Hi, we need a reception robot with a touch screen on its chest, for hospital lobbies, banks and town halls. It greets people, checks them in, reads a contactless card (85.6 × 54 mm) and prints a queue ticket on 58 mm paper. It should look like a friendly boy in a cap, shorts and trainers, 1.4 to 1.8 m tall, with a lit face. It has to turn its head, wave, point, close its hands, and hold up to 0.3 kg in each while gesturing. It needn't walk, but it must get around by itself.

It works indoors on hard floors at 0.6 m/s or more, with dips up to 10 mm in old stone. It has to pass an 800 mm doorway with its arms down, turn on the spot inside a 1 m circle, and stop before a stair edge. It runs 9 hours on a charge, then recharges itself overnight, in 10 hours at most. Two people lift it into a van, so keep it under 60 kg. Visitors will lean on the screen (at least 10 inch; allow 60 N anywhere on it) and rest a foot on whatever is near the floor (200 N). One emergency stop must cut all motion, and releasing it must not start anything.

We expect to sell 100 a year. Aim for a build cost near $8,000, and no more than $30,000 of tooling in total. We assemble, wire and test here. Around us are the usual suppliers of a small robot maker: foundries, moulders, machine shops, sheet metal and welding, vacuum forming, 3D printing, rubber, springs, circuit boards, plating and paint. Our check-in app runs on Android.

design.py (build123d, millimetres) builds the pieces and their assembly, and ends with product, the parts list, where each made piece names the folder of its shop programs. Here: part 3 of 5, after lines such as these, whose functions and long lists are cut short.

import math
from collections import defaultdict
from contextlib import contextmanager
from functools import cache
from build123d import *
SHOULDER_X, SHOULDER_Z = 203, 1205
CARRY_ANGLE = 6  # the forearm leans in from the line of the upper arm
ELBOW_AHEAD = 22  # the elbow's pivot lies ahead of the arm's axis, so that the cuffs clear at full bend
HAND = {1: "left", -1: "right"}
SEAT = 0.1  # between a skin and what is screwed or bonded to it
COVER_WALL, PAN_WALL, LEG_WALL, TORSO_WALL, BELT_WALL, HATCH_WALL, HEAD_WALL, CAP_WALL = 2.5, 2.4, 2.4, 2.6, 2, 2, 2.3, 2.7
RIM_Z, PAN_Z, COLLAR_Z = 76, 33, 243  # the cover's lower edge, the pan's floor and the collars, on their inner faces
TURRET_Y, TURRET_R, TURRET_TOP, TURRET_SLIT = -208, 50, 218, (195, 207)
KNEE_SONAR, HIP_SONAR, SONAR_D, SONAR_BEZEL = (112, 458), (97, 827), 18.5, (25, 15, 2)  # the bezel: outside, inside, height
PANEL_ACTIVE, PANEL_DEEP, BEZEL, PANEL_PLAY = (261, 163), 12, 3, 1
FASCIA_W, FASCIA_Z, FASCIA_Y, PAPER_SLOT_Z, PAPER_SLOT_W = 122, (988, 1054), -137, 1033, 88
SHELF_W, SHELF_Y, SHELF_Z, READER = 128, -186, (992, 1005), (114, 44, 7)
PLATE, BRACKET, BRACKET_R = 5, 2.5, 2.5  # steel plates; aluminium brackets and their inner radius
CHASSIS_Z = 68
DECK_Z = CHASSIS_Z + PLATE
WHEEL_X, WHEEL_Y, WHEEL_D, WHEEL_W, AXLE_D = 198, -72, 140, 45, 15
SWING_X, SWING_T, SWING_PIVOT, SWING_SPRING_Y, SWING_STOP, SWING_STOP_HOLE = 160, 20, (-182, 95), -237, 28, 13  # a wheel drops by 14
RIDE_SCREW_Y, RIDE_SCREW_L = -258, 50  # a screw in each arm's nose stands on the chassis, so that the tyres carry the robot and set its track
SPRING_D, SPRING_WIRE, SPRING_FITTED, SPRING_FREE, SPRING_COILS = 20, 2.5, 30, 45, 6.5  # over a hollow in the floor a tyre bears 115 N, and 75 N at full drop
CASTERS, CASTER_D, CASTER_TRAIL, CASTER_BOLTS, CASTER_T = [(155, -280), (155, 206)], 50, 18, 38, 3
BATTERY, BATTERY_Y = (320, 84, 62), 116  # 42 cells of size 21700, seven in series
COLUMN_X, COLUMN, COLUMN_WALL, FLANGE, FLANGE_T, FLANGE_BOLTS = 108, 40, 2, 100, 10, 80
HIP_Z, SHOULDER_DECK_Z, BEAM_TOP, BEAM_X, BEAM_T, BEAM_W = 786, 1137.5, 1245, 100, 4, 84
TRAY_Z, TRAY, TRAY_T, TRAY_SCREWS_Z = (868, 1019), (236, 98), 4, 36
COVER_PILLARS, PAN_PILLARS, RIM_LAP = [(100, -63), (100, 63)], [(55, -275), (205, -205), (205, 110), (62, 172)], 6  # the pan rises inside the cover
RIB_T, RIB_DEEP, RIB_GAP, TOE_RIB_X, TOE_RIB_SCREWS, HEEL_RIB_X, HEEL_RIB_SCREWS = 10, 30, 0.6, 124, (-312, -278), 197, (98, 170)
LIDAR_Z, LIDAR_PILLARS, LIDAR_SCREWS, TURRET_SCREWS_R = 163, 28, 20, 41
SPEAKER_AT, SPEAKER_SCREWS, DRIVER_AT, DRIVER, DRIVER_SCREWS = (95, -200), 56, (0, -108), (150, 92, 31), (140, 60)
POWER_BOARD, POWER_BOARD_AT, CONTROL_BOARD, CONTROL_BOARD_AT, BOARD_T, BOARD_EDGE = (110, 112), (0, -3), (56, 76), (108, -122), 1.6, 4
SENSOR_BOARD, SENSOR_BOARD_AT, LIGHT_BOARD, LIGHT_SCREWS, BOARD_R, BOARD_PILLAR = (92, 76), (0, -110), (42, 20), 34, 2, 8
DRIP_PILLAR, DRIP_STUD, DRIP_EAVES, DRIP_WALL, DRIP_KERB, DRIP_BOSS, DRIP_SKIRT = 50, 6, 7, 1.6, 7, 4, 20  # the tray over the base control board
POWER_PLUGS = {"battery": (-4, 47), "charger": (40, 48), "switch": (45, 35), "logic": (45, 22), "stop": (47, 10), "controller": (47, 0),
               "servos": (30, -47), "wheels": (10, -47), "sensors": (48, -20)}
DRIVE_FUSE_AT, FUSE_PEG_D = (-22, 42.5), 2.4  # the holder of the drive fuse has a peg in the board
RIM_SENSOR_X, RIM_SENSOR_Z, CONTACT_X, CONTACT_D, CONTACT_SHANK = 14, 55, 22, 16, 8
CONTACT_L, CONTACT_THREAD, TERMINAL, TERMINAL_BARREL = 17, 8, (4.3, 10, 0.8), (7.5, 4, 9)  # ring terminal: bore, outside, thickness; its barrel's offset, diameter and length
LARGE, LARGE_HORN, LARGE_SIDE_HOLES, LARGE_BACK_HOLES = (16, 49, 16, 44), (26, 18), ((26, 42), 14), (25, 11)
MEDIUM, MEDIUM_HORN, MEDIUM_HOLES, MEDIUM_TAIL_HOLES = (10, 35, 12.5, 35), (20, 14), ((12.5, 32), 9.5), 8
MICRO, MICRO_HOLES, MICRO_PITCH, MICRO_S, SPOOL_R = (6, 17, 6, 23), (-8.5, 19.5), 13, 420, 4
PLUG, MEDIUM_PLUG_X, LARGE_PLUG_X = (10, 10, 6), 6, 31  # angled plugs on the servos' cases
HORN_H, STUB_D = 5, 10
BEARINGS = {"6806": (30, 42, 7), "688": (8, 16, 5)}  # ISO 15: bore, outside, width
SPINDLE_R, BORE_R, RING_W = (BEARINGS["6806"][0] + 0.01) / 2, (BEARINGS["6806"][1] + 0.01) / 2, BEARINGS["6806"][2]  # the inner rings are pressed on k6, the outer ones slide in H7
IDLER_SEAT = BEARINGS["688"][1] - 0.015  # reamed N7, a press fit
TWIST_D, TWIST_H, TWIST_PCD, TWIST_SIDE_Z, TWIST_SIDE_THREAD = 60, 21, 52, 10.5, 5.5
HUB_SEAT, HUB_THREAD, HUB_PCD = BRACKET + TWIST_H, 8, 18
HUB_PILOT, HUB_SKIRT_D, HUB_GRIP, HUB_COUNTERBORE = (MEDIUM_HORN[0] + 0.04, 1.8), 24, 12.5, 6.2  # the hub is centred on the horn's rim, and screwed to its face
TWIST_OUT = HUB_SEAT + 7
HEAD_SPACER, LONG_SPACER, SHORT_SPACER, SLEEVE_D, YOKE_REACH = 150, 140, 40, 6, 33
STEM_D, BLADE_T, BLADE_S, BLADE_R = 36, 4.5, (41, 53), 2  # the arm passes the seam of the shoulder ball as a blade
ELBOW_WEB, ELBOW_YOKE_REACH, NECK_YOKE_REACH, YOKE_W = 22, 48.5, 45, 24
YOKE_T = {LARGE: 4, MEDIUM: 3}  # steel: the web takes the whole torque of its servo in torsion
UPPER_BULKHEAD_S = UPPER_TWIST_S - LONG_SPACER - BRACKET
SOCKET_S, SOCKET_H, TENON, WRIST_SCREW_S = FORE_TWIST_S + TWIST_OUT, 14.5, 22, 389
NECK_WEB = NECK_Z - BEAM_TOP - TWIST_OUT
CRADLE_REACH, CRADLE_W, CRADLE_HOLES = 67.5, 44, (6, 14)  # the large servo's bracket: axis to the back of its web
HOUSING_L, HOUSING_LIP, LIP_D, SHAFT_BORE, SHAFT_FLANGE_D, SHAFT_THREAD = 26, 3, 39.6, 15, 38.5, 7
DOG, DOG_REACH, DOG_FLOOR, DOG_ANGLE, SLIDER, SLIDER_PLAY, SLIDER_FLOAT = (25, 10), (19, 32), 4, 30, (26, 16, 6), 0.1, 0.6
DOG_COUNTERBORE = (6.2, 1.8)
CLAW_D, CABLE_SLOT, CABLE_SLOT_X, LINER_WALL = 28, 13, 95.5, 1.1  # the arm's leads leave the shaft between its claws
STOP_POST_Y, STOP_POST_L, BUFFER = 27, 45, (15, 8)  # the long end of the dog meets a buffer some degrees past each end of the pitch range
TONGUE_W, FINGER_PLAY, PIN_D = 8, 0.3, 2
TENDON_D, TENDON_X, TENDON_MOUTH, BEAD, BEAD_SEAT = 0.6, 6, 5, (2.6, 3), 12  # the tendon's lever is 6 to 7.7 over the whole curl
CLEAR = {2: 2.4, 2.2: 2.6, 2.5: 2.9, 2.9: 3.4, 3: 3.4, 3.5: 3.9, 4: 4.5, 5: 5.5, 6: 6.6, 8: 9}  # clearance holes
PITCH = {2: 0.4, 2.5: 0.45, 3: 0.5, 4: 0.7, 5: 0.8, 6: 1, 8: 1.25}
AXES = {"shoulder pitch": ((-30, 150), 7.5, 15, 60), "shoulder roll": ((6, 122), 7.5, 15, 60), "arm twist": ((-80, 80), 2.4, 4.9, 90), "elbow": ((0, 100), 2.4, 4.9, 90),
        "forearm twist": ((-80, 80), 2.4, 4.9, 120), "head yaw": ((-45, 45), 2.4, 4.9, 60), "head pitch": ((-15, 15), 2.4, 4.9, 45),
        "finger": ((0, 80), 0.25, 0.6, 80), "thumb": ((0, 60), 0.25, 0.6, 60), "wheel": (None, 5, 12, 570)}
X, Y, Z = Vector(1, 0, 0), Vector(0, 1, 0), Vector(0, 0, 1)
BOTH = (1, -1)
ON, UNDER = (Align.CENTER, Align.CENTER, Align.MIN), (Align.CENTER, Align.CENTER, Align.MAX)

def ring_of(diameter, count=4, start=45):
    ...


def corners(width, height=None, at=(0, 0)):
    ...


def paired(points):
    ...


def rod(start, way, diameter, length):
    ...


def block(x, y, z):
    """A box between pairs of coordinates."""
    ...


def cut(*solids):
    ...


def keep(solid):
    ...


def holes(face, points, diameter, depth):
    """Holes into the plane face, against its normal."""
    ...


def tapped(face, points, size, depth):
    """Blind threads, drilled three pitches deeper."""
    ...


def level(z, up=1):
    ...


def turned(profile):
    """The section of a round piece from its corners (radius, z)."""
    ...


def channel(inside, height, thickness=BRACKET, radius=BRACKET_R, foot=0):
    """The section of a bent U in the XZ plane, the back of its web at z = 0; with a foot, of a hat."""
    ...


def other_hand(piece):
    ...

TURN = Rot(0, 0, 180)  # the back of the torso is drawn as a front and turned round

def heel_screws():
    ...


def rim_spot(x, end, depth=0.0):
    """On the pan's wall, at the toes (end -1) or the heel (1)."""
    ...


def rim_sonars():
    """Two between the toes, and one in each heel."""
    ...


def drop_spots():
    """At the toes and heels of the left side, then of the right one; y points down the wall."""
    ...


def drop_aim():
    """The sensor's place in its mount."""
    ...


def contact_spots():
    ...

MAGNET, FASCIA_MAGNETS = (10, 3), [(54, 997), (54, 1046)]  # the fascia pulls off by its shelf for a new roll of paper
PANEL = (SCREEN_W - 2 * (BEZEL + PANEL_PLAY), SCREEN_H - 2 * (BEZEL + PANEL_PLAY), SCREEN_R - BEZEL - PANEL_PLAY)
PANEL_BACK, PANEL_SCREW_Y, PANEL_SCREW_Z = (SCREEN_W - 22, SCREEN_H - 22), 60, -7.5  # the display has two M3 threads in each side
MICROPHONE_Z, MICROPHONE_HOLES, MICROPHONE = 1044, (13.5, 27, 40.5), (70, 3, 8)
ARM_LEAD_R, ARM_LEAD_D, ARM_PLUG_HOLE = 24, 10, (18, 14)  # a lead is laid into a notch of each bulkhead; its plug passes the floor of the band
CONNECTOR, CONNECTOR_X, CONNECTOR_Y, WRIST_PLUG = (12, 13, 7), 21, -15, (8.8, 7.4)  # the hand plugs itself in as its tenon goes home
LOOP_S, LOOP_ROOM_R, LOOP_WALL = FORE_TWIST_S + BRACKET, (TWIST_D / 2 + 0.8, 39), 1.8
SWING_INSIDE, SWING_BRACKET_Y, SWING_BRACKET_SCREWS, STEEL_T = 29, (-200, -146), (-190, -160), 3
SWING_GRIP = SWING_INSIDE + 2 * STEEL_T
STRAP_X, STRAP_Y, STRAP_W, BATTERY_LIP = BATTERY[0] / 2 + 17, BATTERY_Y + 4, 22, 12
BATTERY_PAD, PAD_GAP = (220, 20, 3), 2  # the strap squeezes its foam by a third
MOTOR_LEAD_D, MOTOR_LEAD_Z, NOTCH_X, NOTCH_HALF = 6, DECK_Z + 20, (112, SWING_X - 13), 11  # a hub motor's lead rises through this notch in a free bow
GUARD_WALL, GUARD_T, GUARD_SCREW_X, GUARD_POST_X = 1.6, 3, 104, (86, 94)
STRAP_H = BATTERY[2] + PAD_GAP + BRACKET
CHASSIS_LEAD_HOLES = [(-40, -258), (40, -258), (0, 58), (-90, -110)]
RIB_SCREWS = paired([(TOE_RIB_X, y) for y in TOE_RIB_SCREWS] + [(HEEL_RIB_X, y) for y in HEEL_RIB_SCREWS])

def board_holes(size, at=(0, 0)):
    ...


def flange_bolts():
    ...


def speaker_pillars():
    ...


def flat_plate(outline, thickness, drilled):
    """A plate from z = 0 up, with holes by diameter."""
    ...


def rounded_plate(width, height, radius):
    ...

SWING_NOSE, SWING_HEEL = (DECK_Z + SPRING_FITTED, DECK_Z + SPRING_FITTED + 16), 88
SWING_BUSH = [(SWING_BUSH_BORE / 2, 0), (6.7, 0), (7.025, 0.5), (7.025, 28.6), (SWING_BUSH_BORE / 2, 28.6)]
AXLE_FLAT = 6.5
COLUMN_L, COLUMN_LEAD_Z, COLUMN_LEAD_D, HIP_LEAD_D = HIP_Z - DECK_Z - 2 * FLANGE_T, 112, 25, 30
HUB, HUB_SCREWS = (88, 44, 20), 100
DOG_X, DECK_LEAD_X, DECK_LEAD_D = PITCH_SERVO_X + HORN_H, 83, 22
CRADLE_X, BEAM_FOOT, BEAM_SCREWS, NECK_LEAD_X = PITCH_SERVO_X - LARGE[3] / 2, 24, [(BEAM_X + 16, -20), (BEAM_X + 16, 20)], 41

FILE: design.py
def make_shoulder_beam():
    """Drawn on its back: its top is z = 0, and y points forward."""
    height, axis = BEAM_TOP - SHOULDER_DECK_Z, BEAM_TOP - SHOULDER_Z
    with BuildPart() as part:
        extrude(channel(2 * (BEAM_X - BEAM_T), height, BEAM_T, BEAM_T, BEAM_FOOT), amount=BEAM_W / 2, both=True)
        with BuildSketch():
            with Locations((0, (MEDIUM[0] - MEDIUM[1]) / 2)):
                RectangleRounded(2 * MEDIUM[2] + 2, MEDIUM[0] + MEDIUM[1] + 2, 1.5)
            with Locations((0, -MEDIUM_PLUG_X)):
                RectangleRounded(2 * (MEDIUM[2] + PLUG[2] + 1), PLUG[0] + 2, 1.5)
        extrude(amount=BEAM_T, mode=Mode.SUBTRACT)
        holes(level(BEAM_T), ring_of(TWIST_PCD), 4, BEAM_T)
        holes(level(BEAM_T), paired([(NECK_LEAD_X, 0)]), 16, BEAM_T)
        holes(level(height), paired(BEAM_SCREWS), CLEAR[5], BEAM_T)
        side = Plane(origin=(BEAM_X, 0, axis), x_dir=Y, z_dir=X)
        holes(side, [(0, 0)], LIP_D, 2 * BEAM_X)
        holes(side, ring_of(TWIST_PCD), 4, 2 * BEAM_X)
    return part.part


PRINTER, PRINTER_Z, PRINTER_SCREWS = (78, 60, 67), sum(FASCIA_Z) / 2, (60, 40)
COMPUTER, COMPUTER_X, COMPUTER_SCREWS, BODY_BOARD_X = (102, 80, 24), 38, (94, 60), -54
CONVERTERS = {"Servo converter": (-64, (74, 70, 32)), "Computer converter": (4, (56, 58, 22))}  # place on the tray, and size


def tray(drilled):
    return flat_plate(rounded_plate(*TRAY, 6), TRAY_T, {CLEAR[3.5]: corners(2 * COLUMN_X, 2 * TRAY_SCREWS_Z), **drilled})


def make_printer_tray():
    return tray({CLEAR[3]: corners(*PRINTER_SCREWS, (0, PRINTER_Z - TRAY_Z[1])), 40: paired([(70, 0)]), 28: [(0, PRINTER_Z - TRAY_Z[1])]})


def make_computer_tray():
    return tray({3: corners(*COMPUTER_SCREWS, (COMPUTER_X, 0)) + board_holes(CONTROL_BOARD[::-1], (BODY_BOARD_X, 0)), 40: [(COMPUTER_X, 0)]})


def converter_screws(x, size):
    return [(x, side * (size[1] / 2 + 6)) for side in BOTH]


def make_converter_tray():
    return tray({4: [p for converter in CONVERTERS.values() for p in converter_screws(*converter)]})


def make_servo_cradle():
    half = LARGE[2]
    with BuildPart() as part:
        extrude(channel(2 * half, CRADLE_REACH - LARGE_SIDE_HOLES[0][0] + 5), amount=CRADLE_W / 2, both=True)
        fillet(part.edges().filter_by(Axis.X).group_by(Axis.Z)[-1], 4)
        holes(level(BRACKET), corners(2 * CRADLE_HOLES[0], 2 * CRADLE_HOLES[1]), CLEAR[4], BRACKET)
        holes(level(BRACKET), [(0, 0)], SHAFT_BORE + 1, BRACKET)
        side = Plane(origin=(half + BRACKET, 0, CRADLE_REACH), x_dir=Y, z_dir=X)
        holes(side, [(j * LARGE_SIDE_HOLES[1], -x) for x in LARGE_SIDE_HOLES[0] for j in BOTH], CLEAR[3], 2 * (half + BRACKET))
    return part.part


SHAFT_BEARING_X, SHAFT_FLANGE_X, SHAFT_FACE_X = BEAM_X + HOUSING_L - HOUSING_LIP, BEAM_X + HOUSING_L + 1, SHOULDER_X - CRADLE_REACH
SLIDER_X = DOG_X + DOG_FLOOR + SLIDER_FLOAT
CLAW_ROOT_X = SLIDER_X + SLIDER[2] + SLIDER_FLOAT
CIRCLIP, CIRCLIP_GROOVE, COLLAR_R = (28.6, 1.5), 1.6, 16.5  # DIN 471, 30 mm: diameter of the groove and thickness; width of the groove
CIRCLIP_BACK, CIRCLIP_TAPER = 3.5, 0.8  # its width opposite the gap, and the offset of its outer edge


def spindle(lead_in, first, last):
    """The outside of a shaft for two bearings between first and last: lead-in, circlip groove, seat and collar."""
    groove = first - CIRCLIP_GROOVE
    return [(SPINDLE_R, lead_in), (SPINDLE_R, groove), (CIRCLIP[0] / 2, groove), (CIRCLIP[0] / 2, first), (SPINDLE_R, first), (SPINDLE_R, last), (COLLAR_R, last)]


# round pieces: radius and z of each corner of the section. The shaft's z is x in the robot, and the hub's z is measured from its servo.
PITCH_SHAFT = [(SHAFT_BORE / 2, SLIDER_X), (CLAW_D / 2, SLIDER_X), (CLAW_D / 2, CABLE_SLOT_X + 0.1), *spindle(CABLE_SLOT_X + 0.8, BEAM_X, SHAFT_BEARING_X),
               (COLLAR_R, SHAFT_FLANGE_X), (SHAFT_FLANGE_D / 2, SHAFT_FLANGE_X), (SHAFT_FLANGE_D / 2, SHAFT_FACE_X), (SHAFT_BORE / 2, SHAFT_FACE_X)]
PITCH_HOUSING = [(BORE_R + 0.5, 0), (TWIST_D / 2, 0), (TWIST_D / 2, HOUSING_L), (LIP_D / 2, HOUSING_L), (LIP_D / 2, HOUSING_L - HOUSING_LIP), (BORE_R, HOUSING_L - HOUSING_LIP), (BORE_R, 0.5)]
SPACER_L = HOUSING_L - HOUSING_LIP - 2 * RING_W
SPACER_RING = [(19, 0), (20.7, 0), (20.95, 0.25), (20.95, SPACER_L), (19, SPACER_L)]
TWIST_HOUSING = [(LIP_D / 2, 0), (TWIST_D / 2, 0), (TWIST_D / 2, TWIST_H), (BORE_R + 0.5, TWIST_H), (BORE_R, TWIST_H - 0.5), (BORE_R, TWIST_H - 2 * RING_W), (LIP_D / 2, TWIST_H - 2 * RING_W)]
HUB_NOSE, HUB_MOUTH, HUB_CLIP, HORN_SCREWS = HORN_H + 0.5, HORN_H - HUB_PILOT[1], HUB_SEAT - 2 * RING_W, ring_of(MEDIUM_HORN[1], start=0)
TWIST_HUB = [(2.5, HORN_H), (HUB_PILOT[0] / 2, HORN_H), (HUB_PILOT[0] / 2, HUB_MOUTH + 0.4), (HUB_PILOT[0] / 2 + 0.4, HUB_MOUTH), (HUB_SKIRT_D / 2, HUB_MOUTH),
             (HUB_SKIRT_D / 2, HUB_NOSE), (SPINDLE_R - 0.4, HUB_NOSE), *spindle(HUB_NOSE + 0.4, HUB_CLIP, HUB_SEAT), (COLLAR_R, TWIST_OUT), (2.5, TWIST_OUT)]
STEM_L, STEM_THREAD = UPPER_BULKHEAD_S - YOKE_REACH, 6.5
ARM_STEM = [(0, 0), (STEM_D / 2 - 0.5, 0), (STEM_D / 2, 0.5), (STEM_D / 2, STEM_L), (0, STEM_L)]
BLADE_Z = [UPPER_BULKHEAD_S - s for s in BLADE_S[::-1]]
IDLER_R, IDLER_L, IDLER_WASHER = (BEARINGS["688"][0] + 0.005) / 2, HORN_H + BEARINGS["688"][2], (3.2, 10, 1)
IDLER_BUSH = [(1.7, 0), (5.2, 0), (5.2, HORN_H), (IDLER_R, HORN_H), (IDLER_R, IDLER_L - 0.6), (IDLER_R - 0.3, IDLER_L - 0.3), (1.7, IDLER_L - 0.3)]
CHARGE_CONTACT = [(0, -CONTACT_L), (CONTACT_SHANK / 2 - 0.5, -CONTACT_L), (CONTACT_SHANK / 2, 0.5 - CONTACT_L), (CONTACT_SHANK / 2, 0), (CONTACT_D / 2, 0), (CONTACT_D / 2, 3), (0, 3)]


def revolved(profile):
    with BuildPart() as part:
        revolve(turned(profile), Axis.Z)
    return part.part


def cradle_threads(side=1):
    """In the flange of a pitch shaft, whose slot lies along x."""
    return [tuple(Vector(p).rotate(Axis.Z, side * DOG_ANGLE))[:2] for p in corners(2 * CRADLE_HOLES[1], 2 * CRADLE_HOLES[0])]


def make_pitch_shaft():
    with BuildPart() as part:
        add(revolved(PITCH_SHAFT))
        tapped(level(SHAFT_FACE_X), cradle_threads(), 4, SHAFT_THREAD)
        for width, floor in ((SLIDER[1], CLAW_ROOT_X), (CABLE_SLOT, CABLE_SLOT_X)):
            cut(block((-CLAW_D, CLAW_D), (-width / 2, width / 2), (0, floor)))
    return part.part


def make_right_pitch_shaft():
    return other_hand(make_pitch_shaft())


def make_drive_dog():
    with BuildPart() as part:
        add(block((-DOG_REACH[0], DOG_REACH[1]), (-DOG[0] / 2, DOG[0] / 2), (0, DOG[1])))
        with Locations((0, 0, DOG_FLOOR)):
            Box(SLIDER[0], DOG[0], DOG[1], align=ON, mode=Mode.SUBTRACT)
            with Locations(ring_of(LARGE_HORN[1])):
                CounterBoreHole(CLEAR[3] / 2, DOG_COUNTERBORE[0] / 2, DOG_COUNTERBORE[1], DOG_FLOOR)
    return part.part


def slider_outline():
    return rounded_plate(SLIDER[0] - SLIDER_PLAY, SLIDER[1] - SLIDER_PLAY, 0.5)


def make_coupling_slider():
    with BuildPart() as part:
        extrude(slider_outline(), amount=SLIDER[2])
    return part.part

def make_cable_liner():
    """Lines the bore and the slot of the pitch shaft, so that the leads touch no metal edge."""
    outer, half, end = SHAFT_BORE / 2 - SEAT, CABLE_SLOT / 2 - SEAT, SHAFT_FACE_X + BRACKET + 1
    with BuildPart() as part:
        add([rod((0, 0, CABLE_SLOT_X), Z, 2 * outer, end - CABLE_SLOT_X), block((-CLAW_D / 2 - 1.5, outer + 2), (-half, half), (CLAW_ROOT_X, CABLE_SLOT_X))])
        add(rod((0, 0, CABLE_SLOT_X), -Z, 2 * outer, CABLE_SLOT_X - CLAW_ROOT_X))
        cut(rod((0, 0, 0), Z, 2 * (outer - LINER_WALL), end), block((-CLAW_D, 0), (LINER_WALL - half, half - LINER_WALL), (0, CABLE_SLOT_X - LINER_WALL)))
        fillet(part.edges().filter_by(GeomType.CIRCLE).filter_by(lambda e: e.center().Z > end - 0.1), 0.5)
    return part.part


def make_pitch_housing():
    with BuildPart() as part:
        add(revolved(PITCH_HOUSING))
        holes(level(HOUSING_L), ring_of(TWIST_PCD), CLEAR[4], HOUSING_L)
    return part.part


def make_bearing_spacer():
    return revolved(SPACER_RING)


def make_twist_housing():
    with BuildPart() as part:
        add(revolved(TWIST_HOUSING))
        holes(level(TWIST_H), ring_of(TWIST_PCD), CLEAR[4], TWIST_H)
        for way in (Y, -Y):
            tapped(Plane(origin=way * TWIST_D / 2 + Z * TWIST_SIDE_Z, z_dir=way), [(0, 0)], 3, TWIST_SIDE_THREAD)
    return part.part


def make_twist_hub():
    with BuildPart() as part:
        add(revolved(TWIST_HUB))
        holes(level(TWIST_OUT), HORN_SCREWS, CLEAR[3], TWIST_OUT - HORN_H)
        holes(level(TWIST_OUT), HORN_SCREWS, HUB_COUNTERBORE, TWIST_OUT - HORN_H - HUB_GRIP)
        tapped(level(TWIST_OUT), ring_of(HUB_PCD), 3, HUB_THREAD)
    return part.part


def make_arm_stem():
    with BuildPart() as part:
        add(revolved(ARM_STEM))
        with BuildSketch(Plane.YZ):
            with Locations(paired([((BLADE_T + STEM_D) / 2, sum(BLADE_Z) / 2)])):
                RectangleRounded(STEM_D, BLADE_Z[1] - BLADE_Z[0], BLADE_R)
        extrude(amount=STEM_D, both=True, mode=Mode.SUBTRACT)
        tapped(level(0, -1), ring_of(LARGE_HORN[1]), 3, STEM_THREAD)
        holes(level(STEM_L), ring_of(LARGE_HORN[1]), 3, STEM_L - BLADE_Z[1])
    return part.part


def make_idler_bush():
    return revolved(IDLER_BUSH)


def make_charge_contact():
    """A screw in its tail clamps the lead's ring terminal, which is wider than the block's bore and so keeps the contact in."""
    with BuildPart() as part:
        add(revolved(CHARGE_CONTACT))
        tapped(level(-CONTACT_L, -1), [(0, 0)], 4, CONTACT_THREAD)
    return part.part


def medium_holes():
    return [(x, side * MEDIUM_HOLES[1]) for x in MEDIUM_HOLES[0] for side in BOTH]


def make_twist_plate():
    with BuildSketch() as outline:
        Circle(TWIST_D / 2)
        with Locations((MEDIUM[1] + 1, 0)):
            RectangleRounded(20, 2 * MEDIUM[2] + 2, 3, align=(Align.MAX, Align.CENTER))
    return flat_plate(outline.sketch, BRACKET, {MEDIUM_HORN[0] + 2: [(0, 0)], CLEAR[2.5]: medium_holes(), CLEAR[4]: ring_of(TWIST_PCD)})


def make_bearing_retainer():
    with BuildSketch() as outline:
        Circle(TWIST_D / 2)
    return flat_plate(outline.sketch, BRACKET, {39: [(0, 0)], CLEAR[4]: ring_of(TWIST_PCD)})


def make_bulkhead():
    with BuildSketch() as outline:
        Circle(TWIST_D / 2 + 1)
        with Locations((ARM_LEAD_R, 0)):
            Circle(ARM_LEAD_D / 2, mode=Mode.SUBTRACT)
            Rectangle(ARM_LEAD_D, ARM_LEAD_D / 2, align=(Align.MIN, Align.CENTER), mode=Mode.SUBTRACT)
    return flat_plate(outline.sketch, BRACKET, {CLEAR[4]: ring_of(TWIST_PCD), CLEAR[3]: ring_of(LARGE_HORN[1])})


def yoke(servo, side_view, axis, horn_circle, web_hole, slant=0):
    """A U whose arm at +x is screwed to a servo's horn, and whose other arm takes the idler bearing. Its arms lean by slant."""
    half, sheet, lean = servo[3] / 2 + HORN_H, YOKE_T[servo], Rot(0, slant, 0)
    with BuildPart() as part:
        with BuildSketch(Plane.XZ):
            for wall, radius, mode in ((0, 2 * sheet, Mode.ADD), (sheet, sheet, Mode.SUBTRACT)):
                x, run = (half + sheet - wall) / math.cos(math.radians(slant)), math.tan(math.radians(slant))
                with BuildSketch(mode=mode):
                    Polygon(*[(side * x + z * run, z) for side, z in ((-1, wall), (1, wall), (1, 99), (-1, 99))], align=None)
                    fillet(vertices().filter_by(lambda v: v.Y < 9), radius)
        extrude(amount=60, both=True)
        keep(lean * extrude(side_view, amount=60, both=True, mode=Mode.PRIVATE))
        holes(level(sheet), ring_of(LARGE_HORN[1]), web_hole, sheet)
        holes(Plane(lean * Plane(origin=(half + sheet, *axis), x_dir=Y, z_dir=X).location), ring_of(horn_circle), CLEAR[3], sheet)
        cut(lean * rod((0, *axis), -X, IDLER_SEAT, 60))
    return part.part


def straight_arm(reach, width):
    with BuildSketch(Plane.YZ) as side_view:
        SlotCenterPoint((0, 0), (0, reach), width)
    return side_view.sketch


def make_shoulder_yoke():
    return yoke(LARGE, straight_arm(YOKE_REACH, LARGE_HORN[0] + 1), (0, YOKE_REACH), LARGE_HORN[1], CLEAR[3])


def make_neck_yoke():
    return yoke(MEDIUM, straight_arm(NECK_YOKE_REACH, YOKE_W), (0, NECK_YOKE_REACH), MEDIUM_HORN[1], 3)


def elbow_yoke(side):
    """Its arms hook round behind the pivot, so that the front of the elbow stays shut through the whole bend."""
    half, y, z = YOKE_W / 2, -ELBOW_AHEAD, ELBOW_YOKE_REACH
    with BuildSketch(Plane.YZ) as side_view:
        Polygon((-half, -4), (half, -4), (half, 13), (28, 34), (28, 55), (20, z + 15), (y + 8, z + 14), (y - 4, z + 10), (y + 4, z - 10), (y + 18, z + 1),
                (14, z + 4), (14, z - 4), (8, z - 21), (-half, 13), align=None)
        fillet(side_view.vertices().filter_by(lambda v: v.Y > 1), 3)
        with Locations((y, z)):
            Circle(half)
    return yoke(MEDIUM, side_view.sketch, (y, z), MEDIUM_HORN[1], 3, -side * CARRY_ANGLE)


def make_left_elbow_yoke():
    return elbow_yoke(1)


def make_right_elbow_yoke():
    return elbow_yoke(-1)


def servo_saddle(axis, side_view):
    """A U that is screwed to a twist hub, and holds a medium servo by its tail."""
    half = MEDIUM[3] / 2
    with BuildPart() as part:
        extrude(channel(2 * half, 99), amount=60, both=True)
        with BuildSketch(Plane.YZ) as outline:
            Polygon(*side_view, align=None)
            fillet(outline.vertices().filter_by(lambda v: v.Y > 1), 2)
            with Locations(axis):
                Circle(MEDIUM_HORN[0] / 2 + 1, mode=Mode.SUBTRACT)
        extrude(amount=60, both=True, mode=Mode.INTERSECT)
        holes(level(BRACKET), ring_of(HUB_PCD), CLEAR[3], BRACKET)
        holes(Plane(origin=(half + BRACKET, *axis), x_dir=Y, z_dir=X), medium_holes(), CLEAR[2.5], 2 * (half + BRACKET))
    return part.part


def make_elbow_saddle():
    return servo_saddle((-ELBOW_AHEAD, ELBOW_WEB), [(-14, -1), (14, -1), (14, ELBOW_WEB + 14), (-14, ELBOW_WEB + 14)])


def make_neck_saddle():
    return servo_saddle((0, NECK_WEB), [(-11.5, -1), (MEDIUM[1] + 1, -1), (MEDIUM[1] + 1, NECK_WEB + 14), (8, NECK_WEB + 14), (8, NECK_WEB - 15), (-11.5, 14)])


def circuit_board(size, points, hole):
    return flat_plate(rounded_plate(*size, BOARD_R), BOARD_T, {hole: points})


def make_power_board():
    with BuildPart() as part:
        add(circuit_board(POWER_BOARD, board_holes(POWER_BOARD), 3.2))
        holes(level(BOARD_T), [DRIVE_FUSE_AT], FUSE_PEG_D, BOARD_T)
    return part.part


def make_control_board():
    return circuit_board(CONTROL_BOARD, board_holes(CONTROL_BOARD), 3.2)


def make_sensor_board():
    return circuit_board(SENSOR_BOARD, board_holes(SENSOR_BOARD), 3.2)


def make_light_board():
    return circuit_board(LIGHT_BOARD, paired([(LIGHT_SCREWS / 2, 0)]), 2.7)


# ================================================================ bought parts, to their outside sizes

HEADS = {"ISO4762": {2: (3.8, 2), 3: (5.5, 3), 4: (7, 4), 6: (10, 6), 8: (13, 8)}, "ISO7380": {2.5: (4.7, 1.3), 3: (5.7, 1.65), 4: (7.6, 2.2), 5: (9.5, 2.75), 6: (10.5, 3.3)},
         "TAPPING": {2.2: (4.2, 1.8), 2.9: (5.5, 2.4), 3.5: (6.6, 2.9)}, "ISO4026": {8: (0, 0)}}


def make_screw(standard, size, length):
    across, high = HEADS[standard][size]
    crown = {"ISO4762": 0.9, "ISO7380": 0.5, "TAPPING": 0.66}.get(standard)
    head = [(across / 2, 0), (across / 2, high * (crown if standard == "ISO4762" else 0.3)), (across / 2 * crown, high), (0, high)] if high else [(0, 0)]
    point = (0.1 * size, 0.8 * size) if standard == "TAPPING" else (0.39 * size, 0.12 * size)
    with BuildPart() as part:
        revolve(turned([(0, -length), (point[0], -length), (size / 2, point[1] - length), (size / 2, 0), *head]), Axis.Z)
        with BuildSketch(level(high)):
            RegularPolygon((0.45 if standard == "ISO4762" else 0.3) * size, 6)
        extrude(amount=-(0.55 * high or size / 2), mode=Mode.SUBTRACT)
    return part.part


def hexagon(across, start, end, thread=0):
    with BuildPart() as part:
        with BuildSketch(level(start)):
            RegularPolygon(across / 2, 6, major_radius=False)
        extrude(amount=end - start)
        if thread:
            holes(level(end), [(0, 0)], thread, end - start)
    return part.part


def make_spacer(length):
    with BuildPart() as part:
        add(hexagon(7, 0, length))
        for face in (level(0, -1), level(length)):
            holes(face, [(0, 0)], 4, 12)
    return part.part


STUD = 4  # of the pillars: it ends inside the plate that it is screwed into


def make_pillar(size, length, stud=STUD):
    with BuildPart() as part:
        add([hexagon({3: 5.5, 4: 7}[size], 0, length), rod((0, 0, 0), -Z, size, stud)])
        holes(level(length), [(0, 0)], size, min(12, length - 1.5))
    return part.part


def make_buffer():
    with BuildPart() as part:
        Cylinder(BUFFER[0] / 2, BUFFER[1], align=ON)
        Cylinder(2, BUFFER[1], align=UNDER)
    return part.part


def make_lock_nut(size):
    across, body, high = {5: (8, 4.4, 6), 8: (13, 6.8, 9.2)}[size]
    with BuildPart() as part:
        add([hexagon(across, 0, body), rod((0, 0, body), Z, 0.94 * across, high - body)])
        holes(level(high), [(0, 0)], size, high)
    return part.part


def make_bushing(hole, wall):
    """The underside of its flange is z = 0."""
    r = hole / 2
    return revolved([(r - 1.2, 1.2), (r + 1.5, 1.2), (r + 1.5, 0), (r - 0.05, 0), (r - 0.05, -wall - 0.1), (r + 0.35, -wall - 0.1), (r - 0.4, -wall - 2), (r - 1.2, -wall - 2)])


SHOULDER_SCREWS = {10: (8, 13, 16, 7, 5), 6: (5, 9.5, 10, 4.5, 3)}  # ISO 7379, by shoulder: thread, its length, head, its height, socket


def make_shoulder_screw(size):
    screw, length, head, high, socket = SHOULDER_SCREWS[size]
    r = size / 2 - 0.02
    with BuildPart() as part:
        add(revolved([(0, -SWING_GRIP - length), (screw / 2, -SWING_GRIP - length), (screw / 2, -SWING_GRIP), (r, -SWING_GRIP), (r, 0), (head / 2, 0), (head / 2, high), (0, high)]))
        cut(hexagon(socket, 0.45 * high, high))
    return part.part


def make_ring_terminal():
    """Bent square: its barrel stands beside the screw."""
    offset, barrel, length = TERMINAL_BARREL
    with BuildPart() as part:
        add([make_ring(*TERMINAL), block((TERMINAL[1] / 2 - 1, offset), (-1.5, 1.5), (0, TERMINAL[2])), rod((offset, 0, 0), Z, barrel, length)])
    return part.part


def make_magnet():
    return rod((0, 0, 0), Z, *MAGNET)


def make_tendon_bead():
    return make_ring(TENDON_D + 0.1, *BEAD)


def make_pin(length):
    return revolved([(0, 0), (0.8, 0), (PIN_D / 2, 0.2), (PIN_D / 2, length - 0.2), (0.8, length), (0, length)])


def make_ring(inner, outer, width):
    return revolved([(inner / 2, 0), (outer / 2, 0), (outer / 2, width), (inner / 2, width)])


def make_inner_ring(kind):
    inner, outer, width = BEARINGS[kind]
    r, race = inner / 2, (inner + 0.32 * (outer - inner)) / 2
    return revolved([(r, 0.3), (r + 0.3, 0), (race, 0), (race, width), (r + 0.3, width), (r, width - 0.3)])


def make_outer_ring(kind):
    """With the balls and shields, which lie below its faces."""
    inner, outer, width = BEARINGS[kind]
    r, lip, race = outer / 2, (inner + 0.32 * (outer - inner)) / 2 + 0.05, (outer - 0.32 * (outer - inner)) / 2
    half = [(lip, 0.3), (race, 0.3), (race, 0), (r - 0.3, 0), (r, 0.3)]
    return revolved(half + [(x, width - z) for x, z in half[::-1]])


def make_circlip():
    with BuildPart() as part:
        with BuildSketch():
            with Locations((-CIRCLIP_TAPER, 0)):
                Circle(CIRCLIP[0] / 2 + CIRCLIP_BACK - CIRCLIP_TAPER)
            Circle(CIRCLIP[0] / 2, mode=Mode.SUBTRACT)
            Rectangle(CIRCLIP[0], 3, align=(Align.MIN, Align.CENTER), mode=Mode.SUBTRACT)
        extrude(amount=CIRCLIP[1])
    return part.part


def thread(size, start, way, depth, male=False, pitch=None):
    return {"male": male, "d": size, "pitch": pitch or PITCH[size], "from": tuple(Vector(start)), "to": tuple(Vector(start) + way * depth)}


def threaded(threads):
    cut(*[rod(t["from"], Vector(t["to"]) - Vector(t["from"]), t["d"], math.dist(t["from"], t["to"])) for t in threads if not t["male"]])


LARGE_THREADS = [*(thread(3, (x, j * LARGE[2], k * LARGE_SIDE_HOLES[1] - LARGE[3] / 2), -j * Y, 5) for x in LARGE_SIDE_HOLES[0] for j in BOTH for k in BOTH),
                 *(thread(3, (x, y, -LARGE[3]), Z, 6) for x, y in ((0, 0), LARGE_BACK_HOLES, (LARGE_BACK_HOLES[0], -LARGE_BACK_HOLES[1])))]
MEDIUM_THREADS = [*(thread(2.5, (x, y, z), way, 5) for x, y in medium_holes() for z, way in ((0, -Z), (-MEDIUM[3], Z))), thread(3, (0, 0, -MEDIUM[3]), Z, 6),
                  *(thread(2.5, (MEDIUM[1], 0, side * MEDIUM_TAIL_HOLES - MEDIUM[3] / 2), -X, 5) for side in BOTH)]
LARGE_HORN_THREADS, MEDIUM_HORN_THREADS = ([thread(3, (*p, HORN_H), -Z, HORN_H - 1) for p in ring_of(horn[1])] for horn in (LARGE_HORN, MEDIUM_HORN))


def sockets(points, way):
    return [Plane(origin=p, z_dir=way, x_dir=Y if abs(way.X) else X) for p in points]


def cut_sockets(planes):
    """Keyed sockets."""
    for p in planes:
        cut(p * block((-4.5, 4.5), (-3.8, 3.8), (-SOCKET_DEEP, 0)), p * block((-1, 1), (0, 4.8), (-SOCKET_DEEP, 0)))


SOCKET_DEEP = 4
LARGE_SOCKET = sockets([(LARGE[1], 0, -LARGE[3] / 2)], X)
LARGE_PLUGS = sockets([(LARGE_PLUG_X, 0, 0)], Z)
MEDIUM_PLUGS = [p for side in BOTH for p in sockets([(MEDIUM_PLUG_X, side * MEDIUM[2], -MEDIUM[3] / 2)], side * Y)]


def servo_case(size, threads, shaft, plugs, inlets=()):
    """The output axis is z, the front face z = 0, the tail along +x."""
    nose, tail, half, height = size
    with BuildPart() as part:
        add(block((-nose, tail), (-half, half), (-height, 0)))
        fillet(part.edges().filter_by(Axis.Z).group_by(Axis.X)[0], 4)
        with Locations(plugs):
            Box(*PLUG, align=ON)
        holes(level(0), [(0, 0)], shaft + 0.06, 8)
        threaded(threads)
        cut_sockets(inlets)
    return part.part


def make_large_servo():
    return servo_case(LARGE, LARGE_THREADS, STUB_D, LARGE_PLUGS, LARGE_SOCKET)


def make_medium_servo():
    return servo_case(MEDIUM, MEDIUM_THREADS, 6, MEDIUM_PLUGS)


def horn(diameter, threads, shaft):
    with BuildPart() as part:
        add([rod((0, 0, -8), Z, shaft, 10), rod((0, 0, 1), Z, diameter, HORN_H - 1)])
        threaded(threads)
    return part.part


def make_large_horn():
    return horn(LARGE_HORN[0], LARGE_HORN_THREADS, STUB_D)


def make_medium_horn():
    return horn(MEDIUM_HORN[0], MEDIUM_HORN_THREADS, 6)


def make_micro_servo():
    """The underside of its lugs is z = 0."""
    nose, tail, half, height = MICRO
    with BuildPart() as part:
        add([block((-nose, tail), (-half, half), (7 - height, 7)), block((MICRO_HOLES[0] - 2.3, MICRO_HOLES[1] + 2.3), (-half, half), (0, 2))])
        holes(level(2), [(x, 0) for x in MICRO_HOLES], CLEAR[2.2], 2)
        holes(level(7), [(0, 0)], 4.86, 5)
    return part.part


MICRO_THREADS = [thread(2, (0, 0, 11), -Z, 5)]


def make_micro_servo_shaft():
    with BuildPart() as part:
        add(rod((0, 0, 2), Z, 4.8, 9))
        threaded(MICRO_THREADS)
    return part.part


AXLE_L = WHEEL_X - SWING_X + SWING_T / 2


def make_hub_motor_stator():
    """The axle lies along z, from the wheel's middle inward; the flat for the set screw faces +x."""
    with BuildPart() as part:
        add(revolved([(0, -15), (44, -15), (44, 15), (10, 15), (10, AXLE_L - SWING_T), (AXLE_D / 2 - 0.02, AXLE_L - SWING_T), (AXLE_D / 2 - 0.02, AXLE_L), (0, AXLE_L)]))
        cut(block((AXLE_FLAT, 20), (-20, 20), (AXLE_L - SWING_T + 3, AXLE_L - 3)))
    return part.part


def make_hub_motor_wheel():
    half, r = WHEEL_W / 2, WHEEL_D / 2
    with BuildPart() as part:
        add(revolved([(0, -half + 2), (r - 18, -half + 2), (r - 16, -half), (r, -half), (r, half), (r - 16, half), (r - 18, half - 2), (10.03, half - 2),
                      (10.03, 15.1), (44.5, 15.1), (44.5, -15.1), (0, -15.1)]))
        fillet(part.edges().filter_by(GeomType.CIRCLE).group_by(SortBy.RADIUS)[-1], 8)
    return part.part


CASTER_AXLE = Vector(0, CASTER_TRAIL, CASTER_D / 2 - CHASSIS_Z)


def make_caster_plate():
    """Its top is z = 0."""
    with BuildPart() as part:
        extrude(rounded_plate(50, 50, 6), amount=-CASTER_T)
        add([rod((0, 0, -3), -Z, 10, 9), rod((0, 0, -12), -Z, 16, 2)])
        holes(level(0), corners(CASTER_BOLTS), CLEAR[5], CASTER_T)
        holes(level(0), [(0, 0)], 32, 1.2)
    return part.part


def make_caster_fork():
    with BuildPart() as part:
        add(rod((0, 0, -CASTER_T), -Z, 39, 11.9 - CASTER_T))
        with BuildSketch(Plane.YZ):
            Polygon((-12, -11), (14, -11), (CASTER_TRAIL + 8, CASTER_AXLE.Z), (CASTER_TRAIL + 4, CASTER_AXLE.Z - 7), (CASTER_TRAIL - 6, CASTER_AXLE.Z - 7), align=None)
        extrude(amount=13, both=True)
        cut(block((-10.3, 10.3), (-40, 40), (-99, -11.9)), rod((0, 0, 0), -Z, 10.06, 20))
        add(rod(CASTER_AXLE - X * 13, X, 6, 26))
    return part.part


def make_caster_wheel():
    with BuildPart() as part:
        Cylinder(CASTER_D / 2, 20)
        fillet(part.edges().filter_by(GeomType.CIRCLE), 4)
        Hole(3.03)
    return part.part


def cased(size, inlets=(), flange=None, screws=(), hole=0, threads=()):
    """A box that stands on z = 0, with a mounting flange 2 thick."""
    with BuildPart() as part:
        extrude(rounded_plate(size[0], size[1], 2), amount=size[2])
        if flange:
            extrude(rounded_plate(*flange, 2), amount=2)
            holes(level(2), screws, hole, 2)
        if threads:
            threaded(threads)
        cut_sockets(inlets)
    return part.part


PRINTER_THREADS = [thread(3, (*p, 0), Z, 6) for p in corners(*PRINTER_SCREWS)]
PANEL_THREADS = [thread(3, (x, y, PANEL_SCREW_Z), X * -math.copysign(1, x), 6) for x, y in corners(PANEL_BACK[0], 2 * PANEL_SCREW_Y)]
LIDAR_THREADS = [thread(3, (*p, 0), Z, 5) for p in corners(2 * LIDAR_SCREWS, 20)]
SPEAKER_H, BUTTON_NUT, SONAR_L, CAMERA_L, CAP_CAMERA_L, INFRARED_L = 2, 4, 16, 14, 7, 10


def in_line(count, pitch):
    return [(k - (count - 1) / 2) * pitch for k in range(count)]


def edge_sockets(size, count, pitch):
    """A row in the -y face of a case, and one in its +y face."""
    return [p for side in (-1, 1) for p in sockets([(x, side * size[1] / 2, size[2] / 2 + 1) for x in in_line(count, pitch)], side * Y)]


DRIVER_CASE, COMPUTER_CASE = (DRIVER[0] - 22, *DRIVER[1:]), (COMPUTER[0] - 17, *COMPUTER[1:])
BATTERY_SOCKETS = sockets([(BATTERY[0] / 2, -17, 46)], X)
DRIVER_SOCKETS = [*(p for side in BOTH for p in sockets([(side * DRIVER_CASE[0] / 2, WHEEL_Y - DRIVER_AT[1], MOTOR_LEAD_Z - DECK_Z)], side * X)),
                  *sockets([(50, -20, DRIVER[2]), (POWER_PLUGS["wheels"][0], 14, DRIVER[2]), (-50, -2, DRIVER[2])], Z)]
CONVERTER_SOCKETS, COMPUTER_SOCKETS = {name: edge_sockets(size, 4, 12)[4:] for name, (_, size) in CONVERTERS.items()}, edge_sockets(COMPUTER_CASE, 6, 13)
HUB_SOCKETS = sockets([(x, y, HUB[2]) for y in (-11, 11) for x in in_line(6, 14)], Z)
CONNECTOR_SOCKET = sockets([(0, 0, CONNECTOR[2])], Z)
SPLITTER = (36, 12, 12)
SPLITTER_SOCKETS = sockets([(x, 0, SPLITTER[2]) for x in in_line(3, 11)], Z)
PRINTER_SOCKETS = sockets([(x, 0, 0) for x in in_line(2, 12)], -Z)


def make_battery():
    return cased(BATTERY, BATTERY_SOCKETS)


def make_battery_pad():
    with BuildPart() as part:
        Box(*BATTERY_PAD, align=ON)
    return part.part


def make_wheel_driver():
    return cased(DRIVER_CASE, DRIVER_SOCKETS, DRIVER[:2], corners(*DRIVER_SCREWS), CLEAR[4])


def make_converter(name):
    size = CONVERTERS[name][1]
    return cased(size, CONVERTER_SOCKETS[name], (20, size[1] + 22), converter_screws(0, size), CLEAR[4])


def make_computer():
    return cased(COMPUTER_CASE, COMPUTER_SOCKETS, COMPUTER[:2], corners(*COMPUTER_SCREWS), CLEAR[3])


def make_servo_hub():
    return cased(HUB, HUB_SOCKETS, (HUB_SCREWS + 10, 20), paired([(HUB_SCREWS / 2, 0)]), CLEAR[4])


def make_wrist_connector():
    return cased(CONNECTOR, CONNECTOR_SOCKET)


def make_wrist_plug():
    with BuildPart() as part:
        Box(*WRIST_PLUG, SOCKET_H - LOOP_WALL + SOCKET_DEEP - 0.5, align=ON)
        chamfer(part.edges().group_by(Axis.Z)[-1], 0.8)
    return part.part


def make_bus_splitter():
    return cased(SPLITTER, SPLITTER_SOCKETS, (8, 2 * MEDIUM[2]), [(0, side * MEDIUM_HOLES[1]) for side in BOTH], CLEAR[2.5])


def make_printer():
    with BuildPart() as part:
        add(cased(PRINTER, PRINTER_SOCKETS, threads=PRINTER_THREADS))
        with Locations((0, PAPER_SLOT_Z - PRINTER_Z, PRINTER[2])):
            Box(60, 3, 10, align=UNDER, mode=Mode.SUBTRACT)
    return part.part


def make_lidar():
    with BuildPart() as part:
        add(revolved([(0, 0), (36, 0), (36, 22), (37.5, 23), (37.5, 41), (35, 43), (0, 43)]))
        threaded(LIDAR_THREADS)
    return part.part


def make_speaker():
    """It hangs by its flange, whose underside is z = 0."""
    with BuildPart() as part:
        extrude(rounded_plate(SPEAKER_SCREWS + 10, SPEAKER_SCREWS + 10, 5), amount=SPEAKER_H)
        add(revolved([(0, -26), (18, -26), (18, -13), (30, 0), (0, 0)]))
        cut(revolved([(0, -6), (10, -9), (28, SPEAKER_H), (0, SPEAKER_H)]))
        holes(level(SPEAKER_H), corners(SPEAKER_SCREWS), CLEAR[4], SPEAKER_H)
    return part.part


def make_sensor(diameter, length, face):
    """A round sensor; the middle of its face, which is sunk, lies at z = 0."""
    r = diameter / 2
    return revolved([(0, -length), (r, -length), (r, 0.4), (r - 0.6, 1), (face / 2 + 1, 1), (face / 2, 0), (0, 0)])


def make_bezel_sonar():
    """Its rounded bezel lies on the shell at z = 0, round a sunk face."""
    r, (outer, inner, height) = SONAR_D / 2 - SEAT, SONAR_BEZEL
    with BuildPart() as part:
        revolve(turned([(0, -SONAR_L), (r, -SONAR_L), (r, SEAT), (outer / 2, SEAT), (outer / 2, height), (inner / 2 + 1, height), (inner / 2, 0.6), (0, 0.6)]), Axis.Z)
        fillet(part.edges().filter_by(GeomType.CIRCLE).group_by(Axis.Z)[-1].sort_by(SortBy.RADIUS)[-1], 1.5)
    return part.part


def make_panel_frame():
    with BuildPart() as part:
        extrude(rounded_plate(*PANEL), amount=-3)
        extrude(rounded_plate(*PANEL_BACK, 3), amount=-PANEL_DEEP)
        threaded(PANEL_THREADS)
        Box(PANEL_ACTIVE[0] + 2 * PANEL_PLAY, PANEL_ACTIVE[1] + 2 * PANEL_PLAY, 6, align=UNDER, mode=Mode.SUBTRACT)
    return part.part


def make_panel():
    with BuildPart() as part:
        Box(*PANEL_ACTIVE, 6, align=UNDER)
    return part.part


def make_card_reader():
    return cased(READER)


def make_microphones():
    return block((-MICROPHONE[0] / 2, MICROPHONE[0] / 2), (0, MICROPHONE[1]), (-MICROPHONE[2] / 2, MICROPHONE[2] / 2))


def make_stop_button():
    return revolved([(0, -34), (10.5, -34), (10.5, -14), (11, -14), (11, 0), (14.5, 0), (14.5, 9), (9, 9), (9, 14), (20, 14), (20, 20), (14, 25), (0, 26)])


def make_main_switch():
    return revolved([(0, -26), (9, -26), (9, -14), (9.5, -14), (9.5, 0), (11, 0), (11, 1), (9, 2), (7.5, 2), (7.5, 1.5), (0, 1.5)])


def make_panel_nut(size):
    return hexagon(size + 4, 0, BUTTON_NUT, size)

# ================================================================ where everything goes, in the order of assembly

PLACES, BODIES = defaultdict(list), defaultdict(list)
JOINS, JOINTS, DRIVES, COUPLES, SPRINGS, STOPS, TOOLS, TYRES, CABLES, ORDER = ([] for _ in range(10))
BENCHES = [ORDER]


def seat(origin, z=Z, x=None):
    return Location(Plane(origin=origin, x_dir=x, z_dir=z))


def digits(vector):
    return [round(v, 4) for v in vector]


class Link:
    """A body of the robot, and the frame in which its pieces are placed."""

    def __init__(self, body, frame=Location()):
        self.body, self.frame = body, frame

    def at(self, frame=Location(), body=None):
        return Link(body or self.body, self.frame * frame)

    def point(self, p):
        return (self.frame * Pos(*p)).position

    def aim(self, way):
        return self.point(way) - self.frame.position

    def copy(self, name, at=Location()):
        PLACES[name].append(self.frame * (at.location if isinstance(at, Plane) else at))
        BODIES[self.body].append(f"{name}-{len(PLACES[name])}")
        return BODIES[self.body][-1]

    def step(self, copies, way, travel):
        BENCHES[-1].append({"put": list(copies), "from": digits(self.aim(way)), "travel": travel})

    def put(self, name, at=Location(), way=Z, travel=60):
        copy = self.copy(name, at)
        self.step([copy], way, travel)
        return copy

    def drive_in(self, name, seats, travel=30):
        """Screws, pins and plugs, each against the z of its seat."""
        seats = [s.location if isinstance(s, Plane) else s for s in seats]
        ways = [Plane(s).z_dir for s in seats]
        if any(w.dot(ways[0]) < 0.99999 for w in ways):
            return [self.put(name, s, w, travel) for s, w in zip(seats, ways)]
        copies = [self.copy(name, s) for s in seats]
        self.step(copies, ways[0], travel)
        return copies

    def screws(self, name, points, z, up=1, travel=30):
        return self.drive_in(name, [seat((*p, z), up * Z) for p in points], travel)

    @contextmanager
    def group(self, name, way, travel):
        BENCHES.append([])
        yield
        steps = BENCHES.pop()
        BENCHES[-1].append({"group": name, "steps": steps})
        self.step(["@" + name], way, travel)

    def hinge(self, name, moves, at, axis, span=None, pose=0):
        JOINTS.append({"name": name, "type": "hinge", "on": self.body, "moves": moves.body, "at": digits(self.point(at)), "axis": digits(self.aim(axis)),
                       **({"range": [v - pose for v in span]} if span else {})})

    def axis(self, name, kind, moves, at, axis, motor, pose=0, **more):
        span, rated, peak, speed = AXES[kind]
        self.hinge(name, moves, at, axis, span, pose)
        DRIVES.append({"joint": name, "by": motor, "rated": rated, "peak": peak, "speed": speed, **more})

    def unit(self, name, other, other_name, at, way, travel, other_at=None):
        """The fixed and the moving part of a bought unit."""
        copies = [self.copy(name, at), other.copy(other_name, at if other_at is None else other_at)]
        self.step(copies, way, travel)
        return copies


def join(a, b, how):
    JOINS.append([a, b, how])


def mirrored_x(plane, side):
    flip = lambda v: Vector(side * v.X, v.Y, v.Z)
    return seat(flip(plane.origin), flip(plane.z_dir))


def handed(side, name):
    return f"{HAND[side].capitalize()} {name}"


def turned_for(side):
    return Rot(0, 0, 90 - 90 * side)


FRAME = Link("frame")
BACK = FRAME.at(TURN)


# Screws that touch ABS are bought with a nylon patch, as liquid thread lock would crack it.


def fit_caster(name, x, y):
    plate = FRAME.at(Pos(x, y, CHASSIS_Z))
    fork, wheel = plate.at(body=f"{name} fork"), plate.at(body=name)
    parts = [plate.copy("Caster plate"), fork.copy("Caster fork"), wheel.copy("Caster wheel", seat(CASTER_AXLE, X))]
    plate.step(parts, -Z, 40)
    plate.screws("Button screw M5x8, thread lock", corners(CASTER_BOLTS), -CASTER_T, -1, 12)
    plate.hinge(f"{name} swivel", fork, (0, 0, -6), Z)
    fork.hinge(name, wheel, CASTER_AXLE, X)
    TYRES.append([name, parts[2]])

def fit_wheel(side, chassis):
    name, x = f"{HAND[side]} wheel", side * SWING_X
    arm, wheel = Link(f"{name} arm"), Link(name)
    pivot, hub, spring_foot = Vector(x, *SWING_PIVOT), Vector(side * WHEEL_X, WHEEL_Y, WHEEL_D / 2), Vector(x, SWING_SPRING_Y, DECK_Z)
    FRAME.put("Lead guard", Pos(0, WHEEL_Y, DECK_Z) * turned_for(side))
    FRAME.screws("Button screw M4x8, thread lock", [(side * GUARD_SCREW_X, WHEEL_Y)], DECK_Z + GUARD_T)
    FRAME.put("Wheel arm bracket", Pos(x, SWING_BRACKET_Y[0], DECK_Z))
    FRAME.screws("Button screw M5x8, thread lock", [(x, y) for y in SWING_BRACKET_SCREWS], DECK_Z + STEEL_T)
    FRAME.drive_in("Cap screw M8x8, thread lock", [seat(spring_foot)])
    spring = FRAME.put("Wheel spring", seat(spring_foot))
    with FRAME.group(f"{name} unit", Z, 150):
        lever = arm.put("Wheel arm", Pos(x, 0, 0))
        join(arm.put("Wheel arm bush", seat(pivot - X * SWING_BUSH[-1][1] / 2, X), X, 35), lever, "press")
        arm.drive_in("Cap screw M8x8, thread lock", [seat(spring_foot + Z * SPRING_FITTED, -Z)])
        motor = arm.unit("Hub motor stator", wheel, "Hub motor wheel", seat(hub, -side * X, Z), side * X, 40)
        arm.drive_in("Set screw M8x10, thread lock", [seat((x, WHEEL_Y, hub.Z + AXLE_FLAT + 10))])
    cheek = side * X * SWING_GRIP / 2
    FRAME.drive_in("Shoulder screw 10x35", [seat(pivot + cheek, side * X)], 55)
    FRAME.drive_in("Lock nut M8", [seat(pivot - cheek, -side * X)], 18)
    stop = FRAME.drive_in("Shoulder screw 6x35", [seat(pivot + Y * SWING_STOP - cheek, -side * X)], 50)[0]
    FRAME.drive_in("Lock nut M5", [seat(pivot + Y * SWING_STOP + cheek, side * X)], 15)
    swing = round(math.degrees((SWING_STOP_HOLE - 6) / 2 / SWING_STOP), 1)
    # On a flat floor this screw is turned down until the front caster just comes free, and is locked there.
    ride = arm.drive_in("Set screw M8x50", [seat((x, RIDE_SCREW_Y, DECK_Z + RIDE_SCREW_L))], RIDE_SCREW_L)[0]
    arm.drive_in("Thin nut M8", [seat((x, RIDE_SCREW_Y, SWING_NOSE[1]))], 10)
    FRAME.hinge(arm.body, arm, pivot, X, (-swing, 0))  # the wheel drops only where the floor falls away under it
    STOPS.extend([{"joint": arm.body, "at": -swing, "between": [lever, stop]}, {"joint": arm.body, "at": 0, "between": [ride, chassis]}])
    SPRINGS.append({"copy": spring, "from": [FRAME.body, digits(spring_foot)], "to": [arm.body, digits(spring_foot + Z * SPRING_FITTED)]})
    arm.axis(name, "wheel", wheel, hub, X, motor, brake=True)
    TYRES.insert(0, [name, motor[1]])


def fit_board(link, name, size, roofed=False):
    link.screws("Pillar M3x8", board_holes(size), 0)
    link.put(name, Pos(0, 0, BOARD_PILLAR), travel=25)
    top = BOARD_PILLAR + BOARD_T
    if roofed:  # its leads are plugged in before the tray goes on
        link.screws("Pillar M3x50", board_holes(size), top, travel=10)
        link.put("Drip tray", Pos(0, 0, top + DRIP_PILLAR), travel=30)
        link.screws("Button screw M3x8, thread lock", board_holes(size), top + DRIP_PILLAR + DRIP_BOSS, travel=12)
    else:
        link.screws("Button screw M3x6, thread lock", board_holes(size), top, travel=10)


def fit_base():
    chassis = FRAME.put("Chassis", Pos(0, 0, CHASSIS_Z))
    for bushing in FRAME.screws("Cable bushing 16x5", CHASSIS_LEAD_HOLES, DECK_Z):
        join(bushing, chassis, "snap")
    for side in BOTH:
        for end, (x, y) in zip(("front", "rear"), CASTERS):
            fit_caster(f"{HAND[side]} {end} caster", side * x, y)
        fit_wheel(side, chassis)
    FRAME.put("Battery tray", Pos(0, BATTERY_Y, DECK_Z) * Rot(0, 0, 90))
    fit_board(FRAME.at(Pos(*POWER_BOARD_AT, DECK_Z)), "Power board", POWER_BOARD)
    FRAME.put("Wheel driver", Pos(*DRIVER_AT, DECK_Z))
    FRAME.screws("Button screw M4x8, thread lock", corners(*DRIVER_SCREWS, DRIVER_AT), DECK_Z + 2)
    fit_board(FRAME.at(Pos(*CONTROL_BOARD_AT, DECK_Z)), "Control board", CONTROL_BOARD, roofed=True)
    fit_board(FRAME.at(seat((*SENSOR_BOARD_AT, CHASSIS_Z), -Z, -X)), "Sensor board", SENSOR_BOARD)
    FRAME.screws("Pillar M4x35", speaker_pillars(), DECK_Z)
    for x, y in paired([SPEAKER_AT]):
        FRAME.put("Speaker", Pos(x, y, DECK_Z + 35))
    FRAME.screws("Button screw M4x8, thread lock", speaker_pillars(), DECK_Z + 35 + SPEAKER_H)
    lidar = FRAME.at(Pos(0, TURRET_Y, 0))
    with lidar.group("lidar unit", Z, 80):
        lidar.put("Lidar plate", Pos(0, 0, LIDAR_Z))
        lidar.drive_in("Pillar M4x90", [seat((*p, LIDAR_Z), -Z) for p in corners(2 * LIDAR_PILLARS)])
        lidar.put("Lidar", Pos(0, 0, LIDAR_Z + TRAY_T))
        lidar.screws("Button screw M3x8, thread lock", corners(2 * LIDAR_SCREWS, 20), LIDAR_Z, -1)
        lidar.put("Lidar turret", travel=110)
        lidar.screws("Tapping screw 2.9x13", ring_of(2 * TURRET_SCREWS_R, 2, 0), LIDAR_Z, -1)
    lidar.screws("Button screw M4x12, nylon patch", corners(2 * LIDAR_PILLARS), CHASSIS_Z, -1)
    for side in BOTH:
        column = FRAME.at(turned_for(side) * Pos(COLUMN_X, 0, DECK_Z))
        with column.group(f"{HAND[side]} column", Z, 60):
            foot = column.put("Column flange")
            tube = column.put("Leg column", Pos(0, 0, FLANGE_T))
            join(tube, foot, "weld")  # MIG fillets
            join(tube, column.put("Column flange", Pos(0, 0, FLANGE_T + COLUMN_L)), "weld")
        join(column.drive_in("Cable bushing 25x2", [seat((-COLUMN / 2, 0, COLUMN_LEAD_Z - DECK_Z), -X)], 12)[0], tube, "snap")
    FRAME.screws("Cap screw M8x16, thread lock", flange_bolts(), CHASSIS_Z, -1)
    for side in BOTH:
        FRAME.put("Toe rib", Pos(side * TOE_RIB_X, 0, 0))
        FRAME.put(handed(side, "heel rib"))
    FRAME.screws("Tapping screw 3.5x16", RIB_SCREWS, CHASSIS_Z, -1)
    # The leads to knees and torso are plugged in and led up the columns before the cover goes on.
    FRAME.screws("Pillar M4x170", paired(COVER_PILLARS), DECK_Z)
    FRAME.put("Base cover", travel=740)
    FRAME.screws("Cover screw M4x8, nylon patch", paired(COVER_PILLARS), COLLAR_Z + COVER_WALL)
    FRAME.screws("Pillar M4x35", paired(PAN_PILLARS), CHASSIS_Z, -1)
    with FRAME.group("rim unit", -Z, 90):
        pan = FRAME.put("Base rim")
        holder = FRAME.put("Contact block", way=-Y, travel=20)
        join(holder, pan, "glue")
        for contact in FRAME.drive_in("Charge contact", contact_spots()):
            join(contact, holder, "glue")
        tails = [seat(p.offset(-CONTACT_L).origin, -p.z_dir, -p.y_dir) for p in contact_spots()]
        FRAME.drive_in("Ring terminal", tails)
        FRAME.drive_in("Terminal screw M4x6", [tail * Pos(0, 0, TERMINAL[2]) for tail in tails])
        for name, seats in (("Rim sonar", rim_sonars()), ("Dock receiver", [rim_spot(0, 1)])):
            for sensor in FRAME.drive_in(name, seats):
                join(sensor, pan, "glue")
        for wall in (FRAME.at(p.location) for p in drop_spots()):
            mount = wall.put("Drop sensor mount", way=-Z, travel=20)
            join(mount, pan, "glue")
            join(wall.drive_in("Drop sensor", [drop_aim()])[0], mount, "glue")
    FRAME.screws("Cover screw M4x8, nylon patch", paired(PAN_PILLARS), PAN_Z - PAN_WALL, -1)


def fit_battery():
    """Last of all, so that nothing is live while the robot is built."""
    BENCHES[-1].append({"put": [FRAME.copy("Battery", Pos(0, BATTERY_Y, DECK_Z + BRACKET))], "path": [[0, 0, BATTERY_LIP - 2], [0, 220, 0]]})
    strap = FRAME.at(seat((0, STRAP_Y, DECK_Z + BRACKET + STRAP_H), -Z, X))
    with strap.group("strap unit", -Z, 170):
        join(strap.put("Battery strap"), strap.put("Battery pad", Pos(0, 0, BRACKET), travel=70), "glue")
    FRAME.screws("Button screw M4x10, thread lock", paired([(STRAP_X, STRAP_Y)]), DECK_Z + 2 * BRACKET)
    FRAME.put("Heel cover", travel=130)
    FRAME.drive_in("Tapping screw 3.5x13", [p.offset(SEAT) for p in heel_screws()])
